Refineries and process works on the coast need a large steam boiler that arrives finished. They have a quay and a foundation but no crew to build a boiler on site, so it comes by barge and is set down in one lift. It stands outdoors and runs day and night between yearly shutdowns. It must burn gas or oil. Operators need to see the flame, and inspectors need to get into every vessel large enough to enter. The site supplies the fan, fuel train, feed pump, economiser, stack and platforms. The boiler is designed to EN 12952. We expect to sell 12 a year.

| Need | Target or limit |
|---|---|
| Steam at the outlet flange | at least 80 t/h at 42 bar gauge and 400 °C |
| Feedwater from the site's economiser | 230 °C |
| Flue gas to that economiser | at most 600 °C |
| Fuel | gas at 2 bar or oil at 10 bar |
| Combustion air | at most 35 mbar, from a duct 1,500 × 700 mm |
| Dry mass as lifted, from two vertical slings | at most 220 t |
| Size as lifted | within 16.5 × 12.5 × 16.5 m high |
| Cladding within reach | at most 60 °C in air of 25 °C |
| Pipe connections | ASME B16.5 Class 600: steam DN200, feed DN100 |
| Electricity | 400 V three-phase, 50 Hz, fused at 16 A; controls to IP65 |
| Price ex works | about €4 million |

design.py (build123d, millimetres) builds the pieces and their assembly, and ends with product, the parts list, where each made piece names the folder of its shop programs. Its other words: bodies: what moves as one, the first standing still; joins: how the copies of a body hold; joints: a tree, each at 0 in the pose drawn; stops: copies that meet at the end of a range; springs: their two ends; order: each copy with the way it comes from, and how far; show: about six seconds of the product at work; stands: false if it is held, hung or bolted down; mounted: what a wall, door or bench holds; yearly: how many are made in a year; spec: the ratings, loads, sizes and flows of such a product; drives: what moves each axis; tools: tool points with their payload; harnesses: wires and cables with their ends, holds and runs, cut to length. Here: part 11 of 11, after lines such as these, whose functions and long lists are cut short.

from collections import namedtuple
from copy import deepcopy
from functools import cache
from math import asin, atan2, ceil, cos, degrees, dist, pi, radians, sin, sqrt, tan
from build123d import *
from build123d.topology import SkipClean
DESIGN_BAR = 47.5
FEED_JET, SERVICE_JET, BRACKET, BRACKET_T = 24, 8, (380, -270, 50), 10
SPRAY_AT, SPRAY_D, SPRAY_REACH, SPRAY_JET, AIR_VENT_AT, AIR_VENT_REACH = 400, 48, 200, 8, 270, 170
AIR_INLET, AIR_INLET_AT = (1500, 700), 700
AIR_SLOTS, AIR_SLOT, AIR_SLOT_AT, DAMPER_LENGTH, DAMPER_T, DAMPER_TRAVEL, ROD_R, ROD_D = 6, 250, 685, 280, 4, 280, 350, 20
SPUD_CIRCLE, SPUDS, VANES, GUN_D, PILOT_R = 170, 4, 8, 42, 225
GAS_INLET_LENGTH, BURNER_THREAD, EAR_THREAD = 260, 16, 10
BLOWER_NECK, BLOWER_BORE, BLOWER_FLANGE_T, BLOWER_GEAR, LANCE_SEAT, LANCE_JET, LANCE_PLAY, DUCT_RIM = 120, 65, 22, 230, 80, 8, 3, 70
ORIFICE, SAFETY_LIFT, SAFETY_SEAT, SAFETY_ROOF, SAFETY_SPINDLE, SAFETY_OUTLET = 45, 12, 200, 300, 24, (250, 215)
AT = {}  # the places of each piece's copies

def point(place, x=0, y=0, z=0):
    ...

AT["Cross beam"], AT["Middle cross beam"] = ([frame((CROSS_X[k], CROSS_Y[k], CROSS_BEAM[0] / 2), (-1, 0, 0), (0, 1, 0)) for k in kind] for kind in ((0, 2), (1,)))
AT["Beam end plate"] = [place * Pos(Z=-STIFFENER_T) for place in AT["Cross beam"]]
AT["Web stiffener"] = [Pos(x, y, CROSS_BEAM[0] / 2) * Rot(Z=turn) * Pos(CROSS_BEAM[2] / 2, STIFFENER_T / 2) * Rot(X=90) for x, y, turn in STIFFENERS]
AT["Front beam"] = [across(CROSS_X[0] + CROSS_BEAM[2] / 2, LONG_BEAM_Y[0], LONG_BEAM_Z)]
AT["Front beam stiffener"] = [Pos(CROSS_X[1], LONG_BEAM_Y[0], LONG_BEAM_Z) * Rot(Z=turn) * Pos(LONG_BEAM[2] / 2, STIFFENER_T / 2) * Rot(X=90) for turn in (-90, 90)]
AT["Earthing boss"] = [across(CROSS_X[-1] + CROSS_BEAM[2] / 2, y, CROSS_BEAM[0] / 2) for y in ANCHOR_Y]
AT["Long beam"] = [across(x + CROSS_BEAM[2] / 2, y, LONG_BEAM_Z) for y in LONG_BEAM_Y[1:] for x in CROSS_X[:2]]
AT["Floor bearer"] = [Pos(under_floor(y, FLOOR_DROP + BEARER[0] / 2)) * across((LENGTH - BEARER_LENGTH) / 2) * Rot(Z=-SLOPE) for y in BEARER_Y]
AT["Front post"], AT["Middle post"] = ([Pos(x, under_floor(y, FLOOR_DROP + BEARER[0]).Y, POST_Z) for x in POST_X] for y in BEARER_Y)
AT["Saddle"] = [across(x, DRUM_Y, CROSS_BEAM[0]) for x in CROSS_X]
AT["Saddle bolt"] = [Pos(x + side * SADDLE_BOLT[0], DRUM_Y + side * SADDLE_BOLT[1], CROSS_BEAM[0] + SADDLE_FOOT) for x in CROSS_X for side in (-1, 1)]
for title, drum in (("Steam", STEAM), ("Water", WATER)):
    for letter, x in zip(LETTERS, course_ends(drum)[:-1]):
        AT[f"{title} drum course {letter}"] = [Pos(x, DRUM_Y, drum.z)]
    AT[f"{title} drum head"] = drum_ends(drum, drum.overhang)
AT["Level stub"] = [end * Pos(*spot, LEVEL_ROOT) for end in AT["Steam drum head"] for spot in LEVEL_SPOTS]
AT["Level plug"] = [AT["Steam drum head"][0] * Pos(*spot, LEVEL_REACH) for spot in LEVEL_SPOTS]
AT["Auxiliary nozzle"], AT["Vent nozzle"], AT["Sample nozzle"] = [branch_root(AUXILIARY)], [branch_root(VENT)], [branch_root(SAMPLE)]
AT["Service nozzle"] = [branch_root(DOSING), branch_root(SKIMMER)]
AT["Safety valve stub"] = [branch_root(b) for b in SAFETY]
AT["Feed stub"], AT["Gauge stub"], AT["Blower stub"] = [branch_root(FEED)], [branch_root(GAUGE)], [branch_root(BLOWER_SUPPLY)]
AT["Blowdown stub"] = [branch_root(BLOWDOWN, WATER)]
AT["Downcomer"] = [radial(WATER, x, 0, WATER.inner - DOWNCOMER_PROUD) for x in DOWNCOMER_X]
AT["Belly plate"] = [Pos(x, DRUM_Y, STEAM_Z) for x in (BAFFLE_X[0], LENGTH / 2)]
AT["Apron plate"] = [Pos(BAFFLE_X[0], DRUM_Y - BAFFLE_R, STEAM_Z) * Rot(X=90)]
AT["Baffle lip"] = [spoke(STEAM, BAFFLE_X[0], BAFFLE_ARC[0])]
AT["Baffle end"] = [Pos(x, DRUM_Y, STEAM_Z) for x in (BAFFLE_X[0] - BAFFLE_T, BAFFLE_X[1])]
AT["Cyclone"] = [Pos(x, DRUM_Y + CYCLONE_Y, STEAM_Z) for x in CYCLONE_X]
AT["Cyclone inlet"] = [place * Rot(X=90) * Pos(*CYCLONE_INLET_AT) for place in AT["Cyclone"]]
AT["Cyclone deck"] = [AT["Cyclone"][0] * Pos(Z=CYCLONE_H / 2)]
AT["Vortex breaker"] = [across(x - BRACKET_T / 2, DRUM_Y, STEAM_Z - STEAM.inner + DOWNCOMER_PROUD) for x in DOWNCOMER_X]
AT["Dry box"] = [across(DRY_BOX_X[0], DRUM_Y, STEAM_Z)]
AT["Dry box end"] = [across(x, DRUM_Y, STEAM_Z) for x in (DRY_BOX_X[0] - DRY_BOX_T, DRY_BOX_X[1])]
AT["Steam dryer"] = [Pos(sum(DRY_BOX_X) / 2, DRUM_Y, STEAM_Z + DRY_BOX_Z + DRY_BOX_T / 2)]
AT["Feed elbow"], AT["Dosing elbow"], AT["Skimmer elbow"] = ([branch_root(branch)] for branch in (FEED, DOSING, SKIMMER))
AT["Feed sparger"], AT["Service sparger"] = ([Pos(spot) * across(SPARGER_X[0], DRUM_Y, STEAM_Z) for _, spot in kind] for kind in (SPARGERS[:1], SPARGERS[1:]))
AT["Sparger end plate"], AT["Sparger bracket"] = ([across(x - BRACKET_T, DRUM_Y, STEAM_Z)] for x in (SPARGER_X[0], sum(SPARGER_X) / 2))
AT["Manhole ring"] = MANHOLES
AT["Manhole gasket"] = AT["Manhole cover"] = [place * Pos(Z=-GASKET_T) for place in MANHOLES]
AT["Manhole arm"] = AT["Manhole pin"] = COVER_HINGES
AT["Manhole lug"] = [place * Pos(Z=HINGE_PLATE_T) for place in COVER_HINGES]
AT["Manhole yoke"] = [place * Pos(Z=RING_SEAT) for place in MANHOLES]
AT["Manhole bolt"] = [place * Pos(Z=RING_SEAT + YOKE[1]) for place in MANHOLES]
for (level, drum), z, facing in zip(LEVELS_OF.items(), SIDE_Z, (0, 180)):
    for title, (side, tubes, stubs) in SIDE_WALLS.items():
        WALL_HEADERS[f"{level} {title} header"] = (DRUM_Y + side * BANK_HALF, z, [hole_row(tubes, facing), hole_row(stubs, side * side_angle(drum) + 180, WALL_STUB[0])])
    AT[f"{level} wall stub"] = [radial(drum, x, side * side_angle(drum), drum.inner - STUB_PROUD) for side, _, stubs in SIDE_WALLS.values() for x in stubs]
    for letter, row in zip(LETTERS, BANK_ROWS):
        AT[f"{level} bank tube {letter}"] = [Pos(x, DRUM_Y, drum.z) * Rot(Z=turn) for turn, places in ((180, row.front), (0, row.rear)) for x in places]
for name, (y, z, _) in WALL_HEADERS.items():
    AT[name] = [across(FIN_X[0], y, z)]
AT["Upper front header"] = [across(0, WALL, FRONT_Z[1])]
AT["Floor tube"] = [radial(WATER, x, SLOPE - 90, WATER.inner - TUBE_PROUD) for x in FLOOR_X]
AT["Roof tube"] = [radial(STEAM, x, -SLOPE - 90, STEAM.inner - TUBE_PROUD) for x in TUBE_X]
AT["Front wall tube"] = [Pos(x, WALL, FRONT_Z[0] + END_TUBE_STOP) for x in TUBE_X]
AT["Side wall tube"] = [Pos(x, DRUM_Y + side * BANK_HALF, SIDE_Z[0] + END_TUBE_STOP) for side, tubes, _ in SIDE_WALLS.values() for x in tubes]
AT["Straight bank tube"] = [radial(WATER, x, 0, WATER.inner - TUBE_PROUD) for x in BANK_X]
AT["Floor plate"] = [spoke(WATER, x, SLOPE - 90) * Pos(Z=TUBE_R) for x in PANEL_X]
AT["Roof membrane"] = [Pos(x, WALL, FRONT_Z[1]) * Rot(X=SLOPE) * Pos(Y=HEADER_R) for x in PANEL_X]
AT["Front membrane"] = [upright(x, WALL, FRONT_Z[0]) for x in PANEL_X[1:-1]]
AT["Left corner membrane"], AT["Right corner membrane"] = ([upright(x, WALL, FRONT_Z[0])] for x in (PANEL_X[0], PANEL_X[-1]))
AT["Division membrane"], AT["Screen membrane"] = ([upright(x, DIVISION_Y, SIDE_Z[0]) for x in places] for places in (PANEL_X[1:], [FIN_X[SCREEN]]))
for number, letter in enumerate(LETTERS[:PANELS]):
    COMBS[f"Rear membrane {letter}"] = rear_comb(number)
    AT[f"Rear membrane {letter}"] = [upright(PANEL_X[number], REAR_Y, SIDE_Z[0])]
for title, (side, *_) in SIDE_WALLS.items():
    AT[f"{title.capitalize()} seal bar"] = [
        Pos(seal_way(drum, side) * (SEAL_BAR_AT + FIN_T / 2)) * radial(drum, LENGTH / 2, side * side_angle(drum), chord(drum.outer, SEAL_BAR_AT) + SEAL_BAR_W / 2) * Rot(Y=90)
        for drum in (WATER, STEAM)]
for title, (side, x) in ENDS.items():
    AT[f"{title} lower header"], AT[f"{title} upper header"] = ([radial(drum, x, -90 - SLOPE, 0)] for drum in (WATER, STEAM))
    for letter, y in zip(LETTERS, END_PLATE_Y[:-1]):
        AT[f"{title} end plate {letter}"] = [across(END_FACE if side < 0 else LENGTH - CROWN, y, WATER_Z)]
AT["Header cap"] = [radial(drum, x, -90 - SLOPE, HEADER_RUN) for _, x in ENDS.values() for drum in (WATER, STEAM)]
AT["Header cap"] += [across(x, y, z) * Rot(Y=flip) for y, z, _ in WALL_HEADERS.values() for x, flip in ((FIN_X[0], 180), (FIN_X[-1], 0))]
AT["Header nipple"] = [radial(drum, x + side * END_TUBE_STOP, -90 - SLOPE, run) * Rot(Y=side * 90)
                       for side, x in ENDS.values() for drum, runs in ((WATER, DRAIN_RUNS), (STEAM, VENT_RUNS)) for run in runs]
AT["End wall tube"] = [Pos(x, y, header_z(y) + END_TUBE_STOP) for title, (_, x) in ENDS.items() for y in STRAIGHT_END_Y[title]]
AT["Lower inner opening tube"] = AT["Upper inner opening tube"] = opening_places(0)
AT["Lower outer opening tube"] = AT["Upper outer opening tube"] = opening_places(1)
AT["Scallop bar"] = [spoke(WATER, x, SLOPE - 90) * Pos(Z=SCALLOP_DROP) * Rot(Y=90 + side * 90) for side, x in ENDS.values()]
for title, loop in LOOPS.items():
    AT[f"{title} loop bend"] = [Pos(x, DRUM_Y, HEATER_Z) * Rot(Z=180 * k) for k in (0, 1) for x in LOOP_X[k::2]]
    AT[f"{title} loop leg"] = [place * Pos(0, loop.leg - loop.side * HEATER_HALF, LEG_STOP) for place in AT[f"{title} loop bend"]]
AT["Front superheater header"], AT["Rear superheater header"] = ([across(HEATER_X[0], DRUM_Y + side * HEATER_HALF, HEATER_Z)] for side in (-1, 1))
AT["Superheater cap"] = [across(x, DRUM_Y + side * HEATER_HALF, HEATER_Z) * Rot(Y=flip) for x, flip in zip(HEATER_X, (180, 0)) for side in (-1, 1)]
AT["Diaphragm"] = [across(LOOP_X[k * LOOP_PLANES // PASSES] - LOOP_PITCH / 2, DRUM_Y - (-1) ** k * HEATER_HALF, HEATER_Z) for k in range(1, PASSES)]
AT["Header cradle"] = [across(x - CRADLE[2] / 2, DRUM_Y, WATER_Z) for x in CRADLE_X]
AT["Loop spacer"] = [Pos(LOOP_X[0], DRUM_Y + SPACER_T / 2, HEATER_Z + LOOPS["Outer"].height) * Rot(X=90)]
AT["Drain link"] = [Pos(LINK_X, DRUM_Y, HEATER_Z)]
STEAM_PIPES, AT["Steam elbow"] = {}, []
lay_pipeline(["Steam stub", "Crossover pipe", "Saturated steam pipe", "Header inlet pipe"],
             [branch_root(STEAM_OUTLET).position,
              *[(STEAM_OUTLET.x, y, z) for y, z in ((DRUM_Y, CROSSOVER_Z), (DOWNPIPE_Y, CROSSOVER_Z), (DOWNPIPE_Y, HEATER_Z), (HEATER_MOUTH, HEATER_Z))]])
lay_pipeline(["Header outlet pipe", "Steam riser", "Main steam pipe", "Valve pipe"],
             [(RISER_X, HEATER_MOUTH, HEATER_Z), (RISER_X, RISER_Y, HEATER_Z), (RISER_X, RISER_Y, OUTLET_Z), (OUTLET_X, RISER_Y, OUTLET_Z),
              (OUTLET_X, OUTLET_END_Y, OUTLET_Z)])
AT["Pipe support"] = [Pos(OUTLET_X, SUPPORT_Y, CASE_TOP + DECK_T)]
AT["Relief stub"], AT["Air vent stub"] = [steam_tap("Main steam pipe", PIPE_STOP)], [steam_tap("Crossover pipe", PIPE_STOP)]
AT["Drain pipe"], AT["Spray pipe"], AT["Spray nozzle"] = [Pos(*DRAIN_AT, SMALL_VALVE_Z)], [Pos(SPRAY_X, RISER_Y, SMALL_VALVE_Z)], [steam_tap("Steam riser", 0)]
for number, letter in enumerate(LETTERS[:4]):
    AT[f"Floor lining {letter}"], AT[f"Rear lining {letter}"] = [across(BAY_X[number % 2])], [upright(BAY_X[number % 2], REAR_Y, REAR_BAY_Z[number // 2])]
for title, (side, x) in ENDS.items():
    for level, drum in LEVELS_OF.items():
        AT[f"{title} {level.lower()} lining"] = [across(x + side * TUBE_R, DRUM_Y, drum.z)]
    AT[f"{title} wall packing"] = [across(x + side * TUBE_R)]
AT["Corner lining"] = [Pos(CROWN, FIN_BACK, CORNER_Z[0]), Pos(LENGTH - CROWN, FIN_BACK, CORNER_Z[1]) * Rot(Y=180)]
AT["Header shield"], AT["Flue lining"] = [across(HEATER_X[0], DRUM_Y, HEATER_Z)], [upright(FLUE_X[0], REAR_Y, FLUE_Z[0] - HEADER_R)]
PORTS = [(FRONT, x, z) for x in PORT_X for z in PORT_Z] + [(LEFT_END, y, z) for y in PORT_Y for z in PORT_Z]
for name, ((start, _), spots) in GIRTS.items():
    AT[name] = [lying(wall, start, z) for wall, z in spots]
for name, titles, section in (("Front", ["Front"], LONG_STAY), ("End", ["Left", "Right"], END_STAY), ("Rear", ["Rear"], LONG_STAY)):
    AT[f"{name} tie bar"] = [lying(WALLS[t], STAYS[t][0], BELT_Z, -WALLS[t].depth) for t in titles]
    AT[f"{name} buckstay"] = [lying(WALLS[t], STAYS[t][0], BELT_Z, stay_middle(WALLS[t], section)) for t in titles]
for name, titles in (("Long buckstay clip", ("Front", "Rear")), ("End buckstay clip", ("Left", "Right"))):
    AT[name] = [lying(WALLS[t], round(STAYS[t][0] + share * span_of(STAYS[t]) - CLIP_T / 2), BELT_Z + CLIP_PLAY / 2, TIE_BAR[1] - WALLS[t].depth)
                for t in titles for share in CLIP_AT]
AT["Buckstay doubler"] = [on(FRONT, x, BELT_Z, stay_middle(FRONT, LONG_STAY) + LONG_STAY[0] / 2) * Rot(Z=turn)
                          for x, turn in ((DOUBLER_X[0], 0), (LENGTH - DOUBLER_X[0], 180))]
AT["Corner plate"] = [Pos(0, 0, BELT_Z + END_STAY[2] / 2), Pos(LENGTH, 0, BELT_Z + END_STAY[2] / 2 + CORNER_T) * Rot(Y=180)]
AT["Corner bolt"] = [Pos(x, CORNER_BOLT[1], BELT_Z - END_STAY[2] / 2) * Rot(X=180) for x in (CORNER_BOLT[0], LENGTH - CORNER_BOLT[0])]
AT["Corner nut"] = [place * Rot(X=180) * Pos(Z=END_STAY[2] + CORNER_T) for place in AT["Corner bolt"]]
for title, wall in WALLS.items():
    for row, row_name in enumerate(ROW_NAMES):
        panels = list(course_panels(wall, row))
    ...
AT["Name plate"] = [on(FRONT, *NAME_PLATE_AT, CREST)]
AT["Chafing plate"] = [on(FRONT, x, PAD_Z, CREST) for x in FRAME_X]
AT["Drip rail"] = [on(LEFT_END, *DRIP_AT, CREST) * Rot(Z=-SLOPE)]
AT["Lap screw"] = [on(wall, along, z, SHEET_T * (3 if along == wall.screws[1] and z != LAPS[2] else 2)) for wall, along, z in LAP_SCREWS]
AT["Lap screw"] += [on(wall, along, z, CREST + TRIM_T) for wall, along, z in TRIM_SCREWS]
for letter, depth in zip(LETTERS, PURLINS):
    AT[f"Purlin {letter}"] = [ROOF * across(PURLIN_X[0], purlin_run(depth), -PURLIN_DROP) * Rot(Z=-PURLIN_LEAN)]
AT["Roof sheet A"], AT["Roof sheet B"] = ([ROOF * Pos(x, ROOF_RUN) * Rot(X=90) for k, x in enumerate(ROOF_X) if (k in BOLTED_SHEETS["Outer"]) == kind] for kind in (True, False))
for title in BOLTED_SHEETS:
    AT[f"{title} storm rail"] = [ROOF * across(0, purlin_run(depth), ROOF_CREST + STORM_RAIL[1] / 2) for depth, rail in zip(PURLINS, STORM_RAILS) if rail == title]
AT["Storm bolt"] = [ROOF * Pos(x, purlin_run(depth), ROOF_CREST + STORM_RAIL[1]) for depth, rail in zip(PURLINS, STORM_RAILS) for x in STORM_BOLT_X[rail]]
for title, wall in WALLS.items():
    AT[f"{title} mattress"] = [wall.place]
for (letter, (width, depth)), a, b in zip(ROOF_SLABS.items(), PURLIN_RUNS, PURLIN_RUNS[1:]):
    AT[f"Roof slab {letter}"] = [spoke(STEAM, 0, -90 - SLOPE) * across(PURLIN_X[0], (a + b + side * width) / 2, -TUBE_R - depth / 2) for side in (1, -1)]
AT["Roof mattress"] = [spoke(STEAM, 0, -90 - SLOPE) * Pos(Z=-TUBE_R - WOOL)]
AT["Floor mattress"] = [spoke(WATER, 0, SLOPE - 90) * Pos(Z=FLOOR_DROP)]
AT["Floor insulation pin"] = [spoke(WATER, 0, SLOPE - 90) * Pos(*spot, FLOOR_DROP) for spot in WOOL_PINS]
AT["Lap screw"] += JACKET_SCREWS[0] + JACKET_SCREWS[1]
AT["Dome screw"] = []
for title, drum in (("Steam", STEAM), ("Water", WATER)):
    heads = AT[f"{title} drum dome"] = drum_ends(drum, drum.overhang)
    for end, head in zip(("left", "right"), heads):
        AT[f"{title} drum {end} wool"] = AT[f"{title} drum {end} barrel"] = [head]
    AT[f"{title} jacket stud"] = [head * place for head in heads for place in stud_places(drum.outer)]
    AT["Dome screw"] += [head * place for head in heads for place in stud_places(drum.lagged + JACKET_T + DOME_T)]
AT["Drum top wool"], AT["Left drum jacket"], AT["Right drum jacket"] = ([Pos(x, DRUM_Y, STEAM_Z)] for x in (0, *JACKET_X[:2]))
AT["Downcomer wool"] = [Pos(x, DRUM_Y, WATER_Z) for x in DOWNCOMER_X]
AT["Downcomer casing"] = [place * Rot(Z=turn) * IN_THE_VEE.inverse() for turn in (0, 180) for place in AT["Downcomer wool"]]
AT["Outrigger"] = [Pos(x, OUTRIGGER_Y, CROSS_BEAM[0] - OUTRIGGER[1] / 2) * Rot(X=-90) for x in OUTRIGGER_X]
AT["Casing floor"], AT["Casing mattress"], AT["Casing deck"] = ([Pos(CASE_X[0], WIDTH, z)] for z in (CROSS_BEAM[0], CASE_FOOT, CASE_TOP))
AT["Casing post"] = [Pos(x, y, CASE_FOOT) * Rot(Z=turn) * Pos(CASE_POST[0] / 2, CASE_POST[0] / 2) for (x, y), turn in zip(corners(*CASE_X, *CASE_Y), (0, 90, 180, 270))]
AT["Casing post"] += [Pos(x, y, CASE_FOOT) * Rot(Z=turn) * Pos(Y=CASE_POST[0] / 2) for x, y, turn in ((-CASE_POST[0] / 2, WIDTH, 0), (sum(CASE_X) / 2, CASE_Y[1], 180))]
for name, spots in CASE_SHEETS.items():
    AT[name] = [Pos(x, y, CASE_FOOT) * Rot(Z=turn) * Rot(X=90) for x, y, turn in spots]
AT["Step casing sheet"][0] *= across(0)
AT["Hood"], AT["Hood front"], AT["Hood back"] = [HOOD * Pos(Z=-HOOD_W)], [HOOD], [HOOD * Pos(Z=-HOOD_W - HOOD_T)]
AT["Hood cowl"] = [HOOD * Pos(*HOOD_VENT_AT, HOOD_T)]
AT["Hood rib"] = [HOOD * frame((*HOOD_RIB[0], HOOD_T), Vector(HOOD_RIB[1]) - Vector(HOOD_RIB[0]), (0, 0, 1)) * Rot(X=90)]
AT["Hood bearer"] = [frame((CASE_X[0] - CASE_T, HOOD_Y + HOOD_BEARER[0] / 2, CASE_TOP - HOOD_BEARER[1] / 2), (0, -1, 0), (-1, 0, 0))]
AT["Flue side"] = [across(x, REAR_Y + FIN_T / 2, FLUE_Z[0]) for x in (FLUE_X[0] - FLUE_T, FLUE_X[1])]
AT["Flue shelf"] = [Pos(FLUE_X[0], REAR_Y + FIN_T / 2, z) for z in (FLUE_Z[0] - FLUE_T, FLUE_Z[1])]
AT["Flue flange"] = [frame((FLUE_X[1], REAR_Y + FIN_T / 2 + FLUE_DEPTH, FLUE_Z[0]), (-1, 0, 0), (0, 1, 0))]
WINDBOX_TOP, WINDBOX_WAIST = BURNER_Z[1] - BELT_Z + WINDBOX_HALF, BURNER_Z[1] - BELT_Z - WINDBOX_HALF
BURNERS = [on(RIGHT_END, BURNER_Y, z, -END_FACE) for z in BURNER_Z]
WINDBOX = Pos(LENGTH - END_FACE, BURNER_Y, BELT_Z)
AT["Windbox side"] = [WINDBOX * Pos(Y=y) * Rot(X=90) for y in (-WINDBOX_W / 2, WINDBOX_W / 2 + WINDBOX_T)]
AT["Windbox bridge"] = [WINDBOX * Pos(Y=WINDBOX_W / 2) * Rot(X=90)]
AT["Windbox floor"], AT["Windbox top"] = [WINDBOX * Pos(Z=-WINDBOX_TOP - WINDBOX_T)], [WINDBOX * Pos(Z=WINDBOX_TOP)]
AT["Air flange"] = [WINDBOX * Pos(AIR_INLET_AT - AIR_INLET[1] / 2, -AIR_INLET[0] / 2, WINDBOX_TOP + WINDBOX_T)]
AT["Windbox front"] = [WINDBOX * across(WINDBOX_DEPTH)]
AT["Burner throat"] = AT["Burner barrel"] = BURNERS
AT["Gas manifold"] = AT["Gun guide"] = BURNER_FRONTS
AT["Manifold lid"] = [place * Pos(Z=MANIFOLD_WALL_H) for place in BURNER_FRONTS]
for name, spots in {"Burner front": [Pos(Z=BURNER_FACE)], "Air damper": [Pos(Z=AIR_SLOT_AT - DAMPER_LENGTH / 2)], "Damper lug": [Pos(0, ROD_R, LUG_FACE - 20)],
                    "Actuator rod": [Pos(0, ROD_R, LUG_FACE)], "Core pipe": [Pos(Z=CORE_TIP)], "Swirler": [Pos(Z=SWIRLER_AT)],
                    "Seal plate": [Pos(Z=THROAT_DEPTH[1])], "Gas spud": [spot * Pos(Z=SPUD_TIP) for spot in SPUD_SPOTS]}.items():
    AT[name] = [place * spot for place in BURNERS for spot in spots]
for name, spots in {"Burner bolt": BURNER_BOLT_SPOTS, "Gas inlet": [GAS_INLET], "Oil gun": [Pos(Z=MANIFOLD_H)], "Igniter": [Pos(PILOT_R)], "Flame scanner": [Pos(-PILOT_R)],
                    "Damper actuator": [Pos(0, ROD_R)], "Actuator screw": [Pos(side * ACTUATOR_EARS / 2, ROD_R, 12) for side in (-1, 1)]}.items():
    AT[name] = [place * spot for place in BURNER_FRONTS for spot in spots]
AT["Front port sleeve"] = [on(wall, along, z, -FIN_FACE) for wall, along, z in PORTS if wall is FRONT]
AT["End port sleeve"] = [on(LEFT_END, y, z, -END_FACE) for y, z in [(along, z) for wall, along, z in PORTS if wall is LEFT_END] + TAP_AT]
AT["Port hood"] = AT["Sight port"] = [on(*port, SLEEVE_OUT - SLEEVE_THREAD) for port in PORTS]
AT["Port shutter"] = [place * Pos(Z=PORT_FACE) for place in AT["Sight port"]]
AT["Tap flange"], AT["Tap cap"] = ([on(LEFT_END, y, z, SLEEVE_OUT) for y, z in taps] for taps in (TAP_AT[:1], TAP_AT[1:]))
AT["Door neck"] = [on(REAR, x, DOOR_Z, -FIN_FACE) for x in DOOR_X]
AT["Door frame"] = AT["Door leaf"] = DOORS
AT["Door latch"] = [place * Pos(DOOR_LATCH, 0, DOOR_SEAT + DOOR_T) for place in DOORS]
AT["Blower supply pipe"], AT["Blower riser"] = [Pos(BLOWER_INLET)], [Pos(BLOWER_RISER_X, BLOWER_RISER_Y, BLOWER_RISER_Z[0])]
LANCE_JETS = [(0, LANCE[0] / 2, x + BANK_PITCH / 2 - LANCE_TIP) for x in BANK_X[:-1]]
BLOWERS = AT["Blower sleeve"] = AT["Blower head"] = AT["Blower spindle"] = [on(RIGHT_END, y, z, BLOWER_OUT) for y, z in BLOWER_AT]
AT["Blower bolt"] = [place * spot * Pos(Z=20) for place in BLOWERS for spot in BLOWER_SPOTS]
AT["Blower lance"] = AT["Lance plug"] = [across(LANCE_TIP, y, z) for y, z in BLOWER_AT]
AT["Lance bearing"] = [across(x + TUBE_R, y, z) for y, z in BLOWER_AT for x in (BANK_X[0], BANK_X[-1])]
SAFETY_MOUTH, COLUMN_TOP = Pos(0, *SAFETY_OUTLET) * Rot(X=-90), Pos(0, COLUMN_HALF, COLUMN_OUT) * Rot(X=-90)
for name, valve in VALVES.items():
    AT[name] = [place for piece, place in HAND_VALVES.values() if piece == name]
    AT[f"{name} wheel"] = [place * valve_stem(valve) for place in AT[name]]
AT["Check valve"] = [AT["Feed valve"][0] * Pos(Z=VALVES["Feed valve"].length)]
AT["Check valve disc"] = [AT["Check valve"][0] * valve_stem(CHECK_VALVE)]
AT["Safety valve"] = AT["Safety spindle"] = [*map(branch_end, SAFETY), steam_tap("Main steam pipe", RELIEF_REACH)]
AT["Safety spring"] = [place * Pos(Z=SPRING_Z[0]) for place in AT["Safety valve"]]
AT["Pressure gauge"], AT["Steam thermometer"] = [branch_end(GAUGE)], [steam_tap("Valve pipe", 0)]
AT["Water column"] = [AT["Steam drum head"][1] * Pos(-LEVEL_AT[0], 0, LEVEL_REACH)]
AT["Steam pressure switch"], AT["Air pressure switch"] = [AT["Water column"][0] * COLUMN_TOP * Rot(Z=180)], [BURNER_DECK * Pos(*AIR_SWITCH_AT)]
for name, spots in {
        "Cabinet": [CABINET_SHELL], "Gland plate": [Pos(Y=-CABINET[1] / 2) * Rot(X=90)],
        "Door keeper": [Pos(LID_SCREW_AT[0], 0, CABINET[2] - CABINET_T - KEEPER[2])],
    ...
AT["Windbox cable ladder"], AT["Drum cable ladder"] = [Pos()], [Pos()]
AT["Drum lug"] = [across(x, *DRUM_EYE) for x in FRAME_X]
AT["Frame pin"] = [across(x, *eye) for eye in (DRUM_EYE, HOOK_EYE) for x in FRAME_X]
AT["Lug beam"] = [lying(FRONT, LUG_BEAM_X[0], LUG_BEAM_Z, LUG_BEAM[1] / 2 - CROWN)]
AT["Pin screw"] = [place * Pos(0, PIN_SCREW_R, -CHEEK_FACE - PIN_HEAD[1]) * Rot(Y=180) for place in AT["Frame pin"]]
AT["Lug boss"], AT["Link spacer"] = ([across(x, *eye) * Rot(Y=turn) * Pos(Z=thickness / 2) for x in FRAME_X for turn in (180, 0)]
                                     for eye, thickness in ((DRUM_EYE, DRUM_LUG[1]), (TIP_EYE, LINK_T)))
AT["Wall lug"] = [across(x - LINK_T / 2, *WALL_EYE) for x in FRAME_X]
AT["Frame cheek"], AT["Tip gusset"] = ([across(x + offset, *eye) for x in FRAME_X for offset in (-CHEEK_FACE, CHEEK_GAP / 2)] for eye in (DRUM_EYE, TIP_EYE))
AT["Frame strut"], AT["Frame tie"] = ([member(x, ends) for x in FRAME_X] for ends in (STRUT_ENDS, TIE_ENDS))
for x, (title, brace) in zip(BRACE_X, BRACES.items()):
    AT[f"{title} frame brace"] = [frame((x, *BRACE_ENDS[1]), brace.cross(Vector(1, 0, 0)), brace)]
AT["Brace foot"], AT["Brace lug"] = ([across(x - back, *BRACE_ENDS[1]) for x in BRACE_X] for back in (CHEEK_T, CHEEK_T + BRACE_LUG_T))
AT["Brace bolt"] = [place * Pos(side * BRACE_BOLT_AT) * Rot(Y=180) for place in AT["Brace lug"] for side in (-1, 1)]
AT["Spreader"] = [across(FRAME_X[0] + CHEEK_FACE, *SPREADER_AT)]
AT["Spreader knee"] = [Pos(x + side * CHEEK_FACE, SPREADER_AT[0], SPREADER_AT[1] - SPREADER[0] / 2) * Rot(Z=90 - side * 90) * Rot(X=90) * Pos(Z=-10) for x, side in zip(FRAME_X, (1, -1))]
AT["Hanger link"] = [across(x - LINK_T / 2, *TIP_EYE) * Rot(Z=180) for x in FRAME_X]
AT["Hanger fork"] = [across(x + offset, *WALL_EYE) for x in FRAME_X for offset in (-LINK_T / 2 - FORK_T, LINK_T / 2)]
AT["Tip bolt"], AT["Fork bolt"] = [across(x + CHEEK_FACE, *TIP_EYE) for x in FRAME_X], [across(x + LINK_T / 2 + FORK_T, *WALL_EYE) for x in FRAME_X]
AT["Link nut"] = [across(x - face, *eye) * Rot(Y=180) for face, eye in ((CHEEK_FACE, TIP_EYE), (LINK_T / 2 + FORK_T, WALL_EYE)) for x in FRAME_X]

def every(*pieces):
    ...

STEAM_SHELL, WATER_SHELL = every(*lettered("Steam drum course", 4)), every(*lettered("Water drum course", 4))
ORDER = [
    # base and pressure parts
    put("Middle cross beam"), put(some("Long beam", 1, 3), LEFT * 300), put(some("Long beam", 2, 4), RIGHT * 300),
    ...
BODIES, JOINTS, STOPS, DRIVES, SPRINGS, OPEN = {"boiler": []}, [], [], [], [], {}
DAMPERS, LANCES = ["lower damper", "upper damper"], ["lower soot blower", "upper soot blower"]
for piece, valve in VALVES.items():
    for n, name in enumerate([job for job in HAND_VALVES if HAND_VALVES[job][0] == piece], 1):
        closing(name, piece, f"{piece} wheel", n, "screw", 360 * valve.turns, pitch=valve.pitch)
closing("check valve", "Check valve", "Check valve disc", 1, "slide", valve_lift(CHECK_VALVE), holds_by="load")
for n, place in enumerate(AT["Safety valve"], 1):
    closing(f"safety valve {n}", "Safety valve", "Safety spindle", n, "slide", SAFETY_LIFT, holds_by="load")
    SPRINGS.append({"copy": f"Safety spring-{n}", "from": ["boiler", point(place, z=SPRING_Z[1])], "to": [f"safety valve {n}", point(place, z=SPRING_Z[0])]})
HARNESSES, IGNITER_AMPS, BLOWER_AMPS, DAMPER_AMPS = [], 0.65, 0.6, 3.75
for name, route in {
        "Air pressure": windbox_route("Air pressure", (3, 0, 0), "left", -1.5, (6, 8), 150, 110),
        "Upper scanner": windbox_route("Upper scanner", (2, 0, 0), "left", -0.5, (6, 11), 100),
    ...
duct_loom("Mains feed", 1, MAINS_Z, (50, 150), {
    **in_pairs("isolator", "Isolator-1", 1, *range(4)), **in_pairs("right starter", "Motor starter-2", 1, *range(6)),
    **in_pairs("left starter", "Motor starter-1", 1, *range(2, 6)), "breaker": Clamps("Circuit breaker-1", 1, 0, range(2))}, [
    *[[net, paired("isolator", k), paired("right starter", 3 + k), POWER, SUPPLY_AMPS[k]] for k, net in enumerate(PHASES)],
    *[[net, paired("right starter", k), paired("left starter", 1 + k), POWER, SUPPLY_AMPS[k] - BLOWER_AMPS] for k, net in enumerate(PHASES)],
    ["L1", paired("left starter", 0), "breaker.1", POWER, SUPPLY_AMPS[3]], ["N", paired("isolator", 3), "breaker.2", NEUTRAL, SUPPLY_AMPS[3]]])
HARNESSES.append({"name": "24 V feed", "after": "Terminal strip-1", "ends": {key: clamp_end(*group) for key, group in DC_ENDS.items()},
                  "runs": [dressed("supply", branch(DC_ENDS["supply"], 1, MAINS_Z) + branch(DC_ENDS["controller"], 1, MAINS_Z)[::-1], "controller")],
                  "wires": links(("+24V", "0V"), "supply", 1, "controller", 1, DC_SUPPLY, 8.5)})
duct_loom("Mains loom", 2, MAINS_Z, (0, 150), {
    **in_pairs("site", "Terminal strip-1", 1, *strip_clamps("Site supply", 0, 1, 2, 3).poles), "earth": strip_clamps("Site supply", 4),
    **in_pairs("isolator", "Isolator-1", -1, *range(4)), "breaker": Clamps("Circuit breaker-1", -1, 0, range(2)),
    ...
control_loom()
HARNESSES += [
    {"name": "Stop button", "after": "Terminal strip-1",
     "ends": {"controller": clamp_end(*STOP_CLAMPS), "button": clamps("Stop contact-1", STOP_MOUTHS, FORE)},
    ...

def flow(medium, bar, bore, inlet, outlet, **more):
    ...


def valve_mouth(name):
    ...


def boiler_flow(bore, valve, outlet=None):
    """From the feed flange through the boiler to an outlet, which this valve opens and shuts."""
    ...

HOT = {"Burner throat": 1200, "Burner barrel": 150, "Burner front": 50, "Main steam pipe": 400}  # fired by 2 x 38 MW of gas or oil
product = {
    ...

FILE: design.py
    "tools": [{"on": f"Lance plug-{n}", "at": point(place), "payload_kg": 0} for n, place in enumerate(AT["Lance plug"], 1)],  # the lances carry only steam
    # The site brings 400 V 3~ N, 3.5 A, fused at 16 A at most, and the trip and signal lines; all three are drawn as far as the ladder's foot.
    # 400 V, through the isolator: a motor starter and a 4 G 1.5 cable with a screened pair for each soot blower's motor (0.6 A) and cam switch.
    # 230 V 2.3 A, through the C6 circuit breaker: the power supply, and a two-pole relay of the controller and a 3 G 1.5 cable for each igniter (0.65 A).
    # 24 V DC 8.5 A, from the power supply, with its 0 V earthed: the controller and, on its fused outputs, the starters' coils, a screened 7 x 1.5 cable
    # for each damper actuator (3.75 A), and a screened 4 x 0.75 cable for each flame scanner, the low-water probe and the steam and air pressure switches.
    # Any of these inputs trips the fuel; the stop button, on two channels of its own, trips the fuel and the drives.
    "harnesses": HARNESSES,
    "order": ORDER,
    "show": [
        {"move": {**{name: OPEN[name] for name in ("feed valve", "check valve", "steam valve")}, **dict.fromkeys(DAMPERS, DAMPER_TRAVEL)}, "seconds": 2},
        {"move": {**{f"shutter {n + 1}": 90 for n in range(len(PORTS))}, "blower stop valve": OPEN["blower stop valve"]}, "seconds": 1},
        {"move": dict.fromkeys(LANCES, -360), "seconds": 2.5, "steady": True},
        {"move": {**{f"shutter {n + 1}": 0 for n in range(len(PORTS))}, **dict.fromkeys(DAMPERS, DAMPER_TRAVEL / 2)}, "seconds": 1},
    ],
    "stands": False,
    "mounted": every("Cross beam"),
    "spec": {
        "grams": 170e6,
        "volts": 400, "hz": 50, "amps": 3.5, "ka": 6, "watts": 900, "ip": "IP65",
        "hot": {copy: heat for piece, heat in HOT.items() for copy in every(piece)},
        "flows": [
            boiler_flow(FEED_JET, "steam valve"), boiler_flow(SERVICE_JET, "blowdown valve"),
            boiler_flow(SAFETY_LIFT, "safety valve 1", AT["Safety valve"][0] * SAFETY_MOUTH),
            boiler_flow(LANCE_JET, "blower stop valve", AT["Blower lance"][0] * Pos(LANCE_JETS[0]) * Rot(X=-90)),
            flow("water", 55, SPRAY_JET / 2, valve_mouth("spray valve"), valve_mouth("steam valve"),
                 open={name: OPEN[name] for name in ("spray valve", "steam valve")}, shut={"spray valve": 0, "steam valve": OPEN["steam valve"]}),
            *[flow("gas", 2, 25, inlet * Pos(Z=GAS_INLET_LENGTH), spud * Rot(X=180))
              for inlet, spud in zip(AT["Gas inlet"], AT["Gas spud"][::SPUDS])],
            *[flow("air", 0.035, 80, WINDBOX * Pos(AIR_INLET_AT, 0, WINDBOX_TOP), burner, open={damper: DAMPER_TRAVEL})
              for burner, damper in zip(BURNERS, DAMPERS)]],
        "loads": [{"in": copy, "bar": DESIGN_BAR} for copy in (STEAM_SHELL[2], WATER_SHELL[2], "Front wall tube-1")],
        "mates": [["Steam valve-1", "PCD 349.2"], ["Check valve-1", "PCD 215.9"], ["Blowdown valve-1", "PCD 127"], ["Auxiliary nozzle-1", "PCD 215.9"],
                  ["Vent nozzle-1", "PCD 168.3"], ["Sample nozzle-1", "PCD 127"], ["Gas inlet-1", "PCD 168.3"], ["Gas inlet-2", "PCD 168.3"],
                  ["Small valve-2", "PCD 88.9"], ["Mounting rail-2", "DIN rail"], ["Isolator-1", "DIN foot"], ["Cabinet door-1", "22 mm hole"], ["Cable gland-1", "gland M20"]],
    },
}
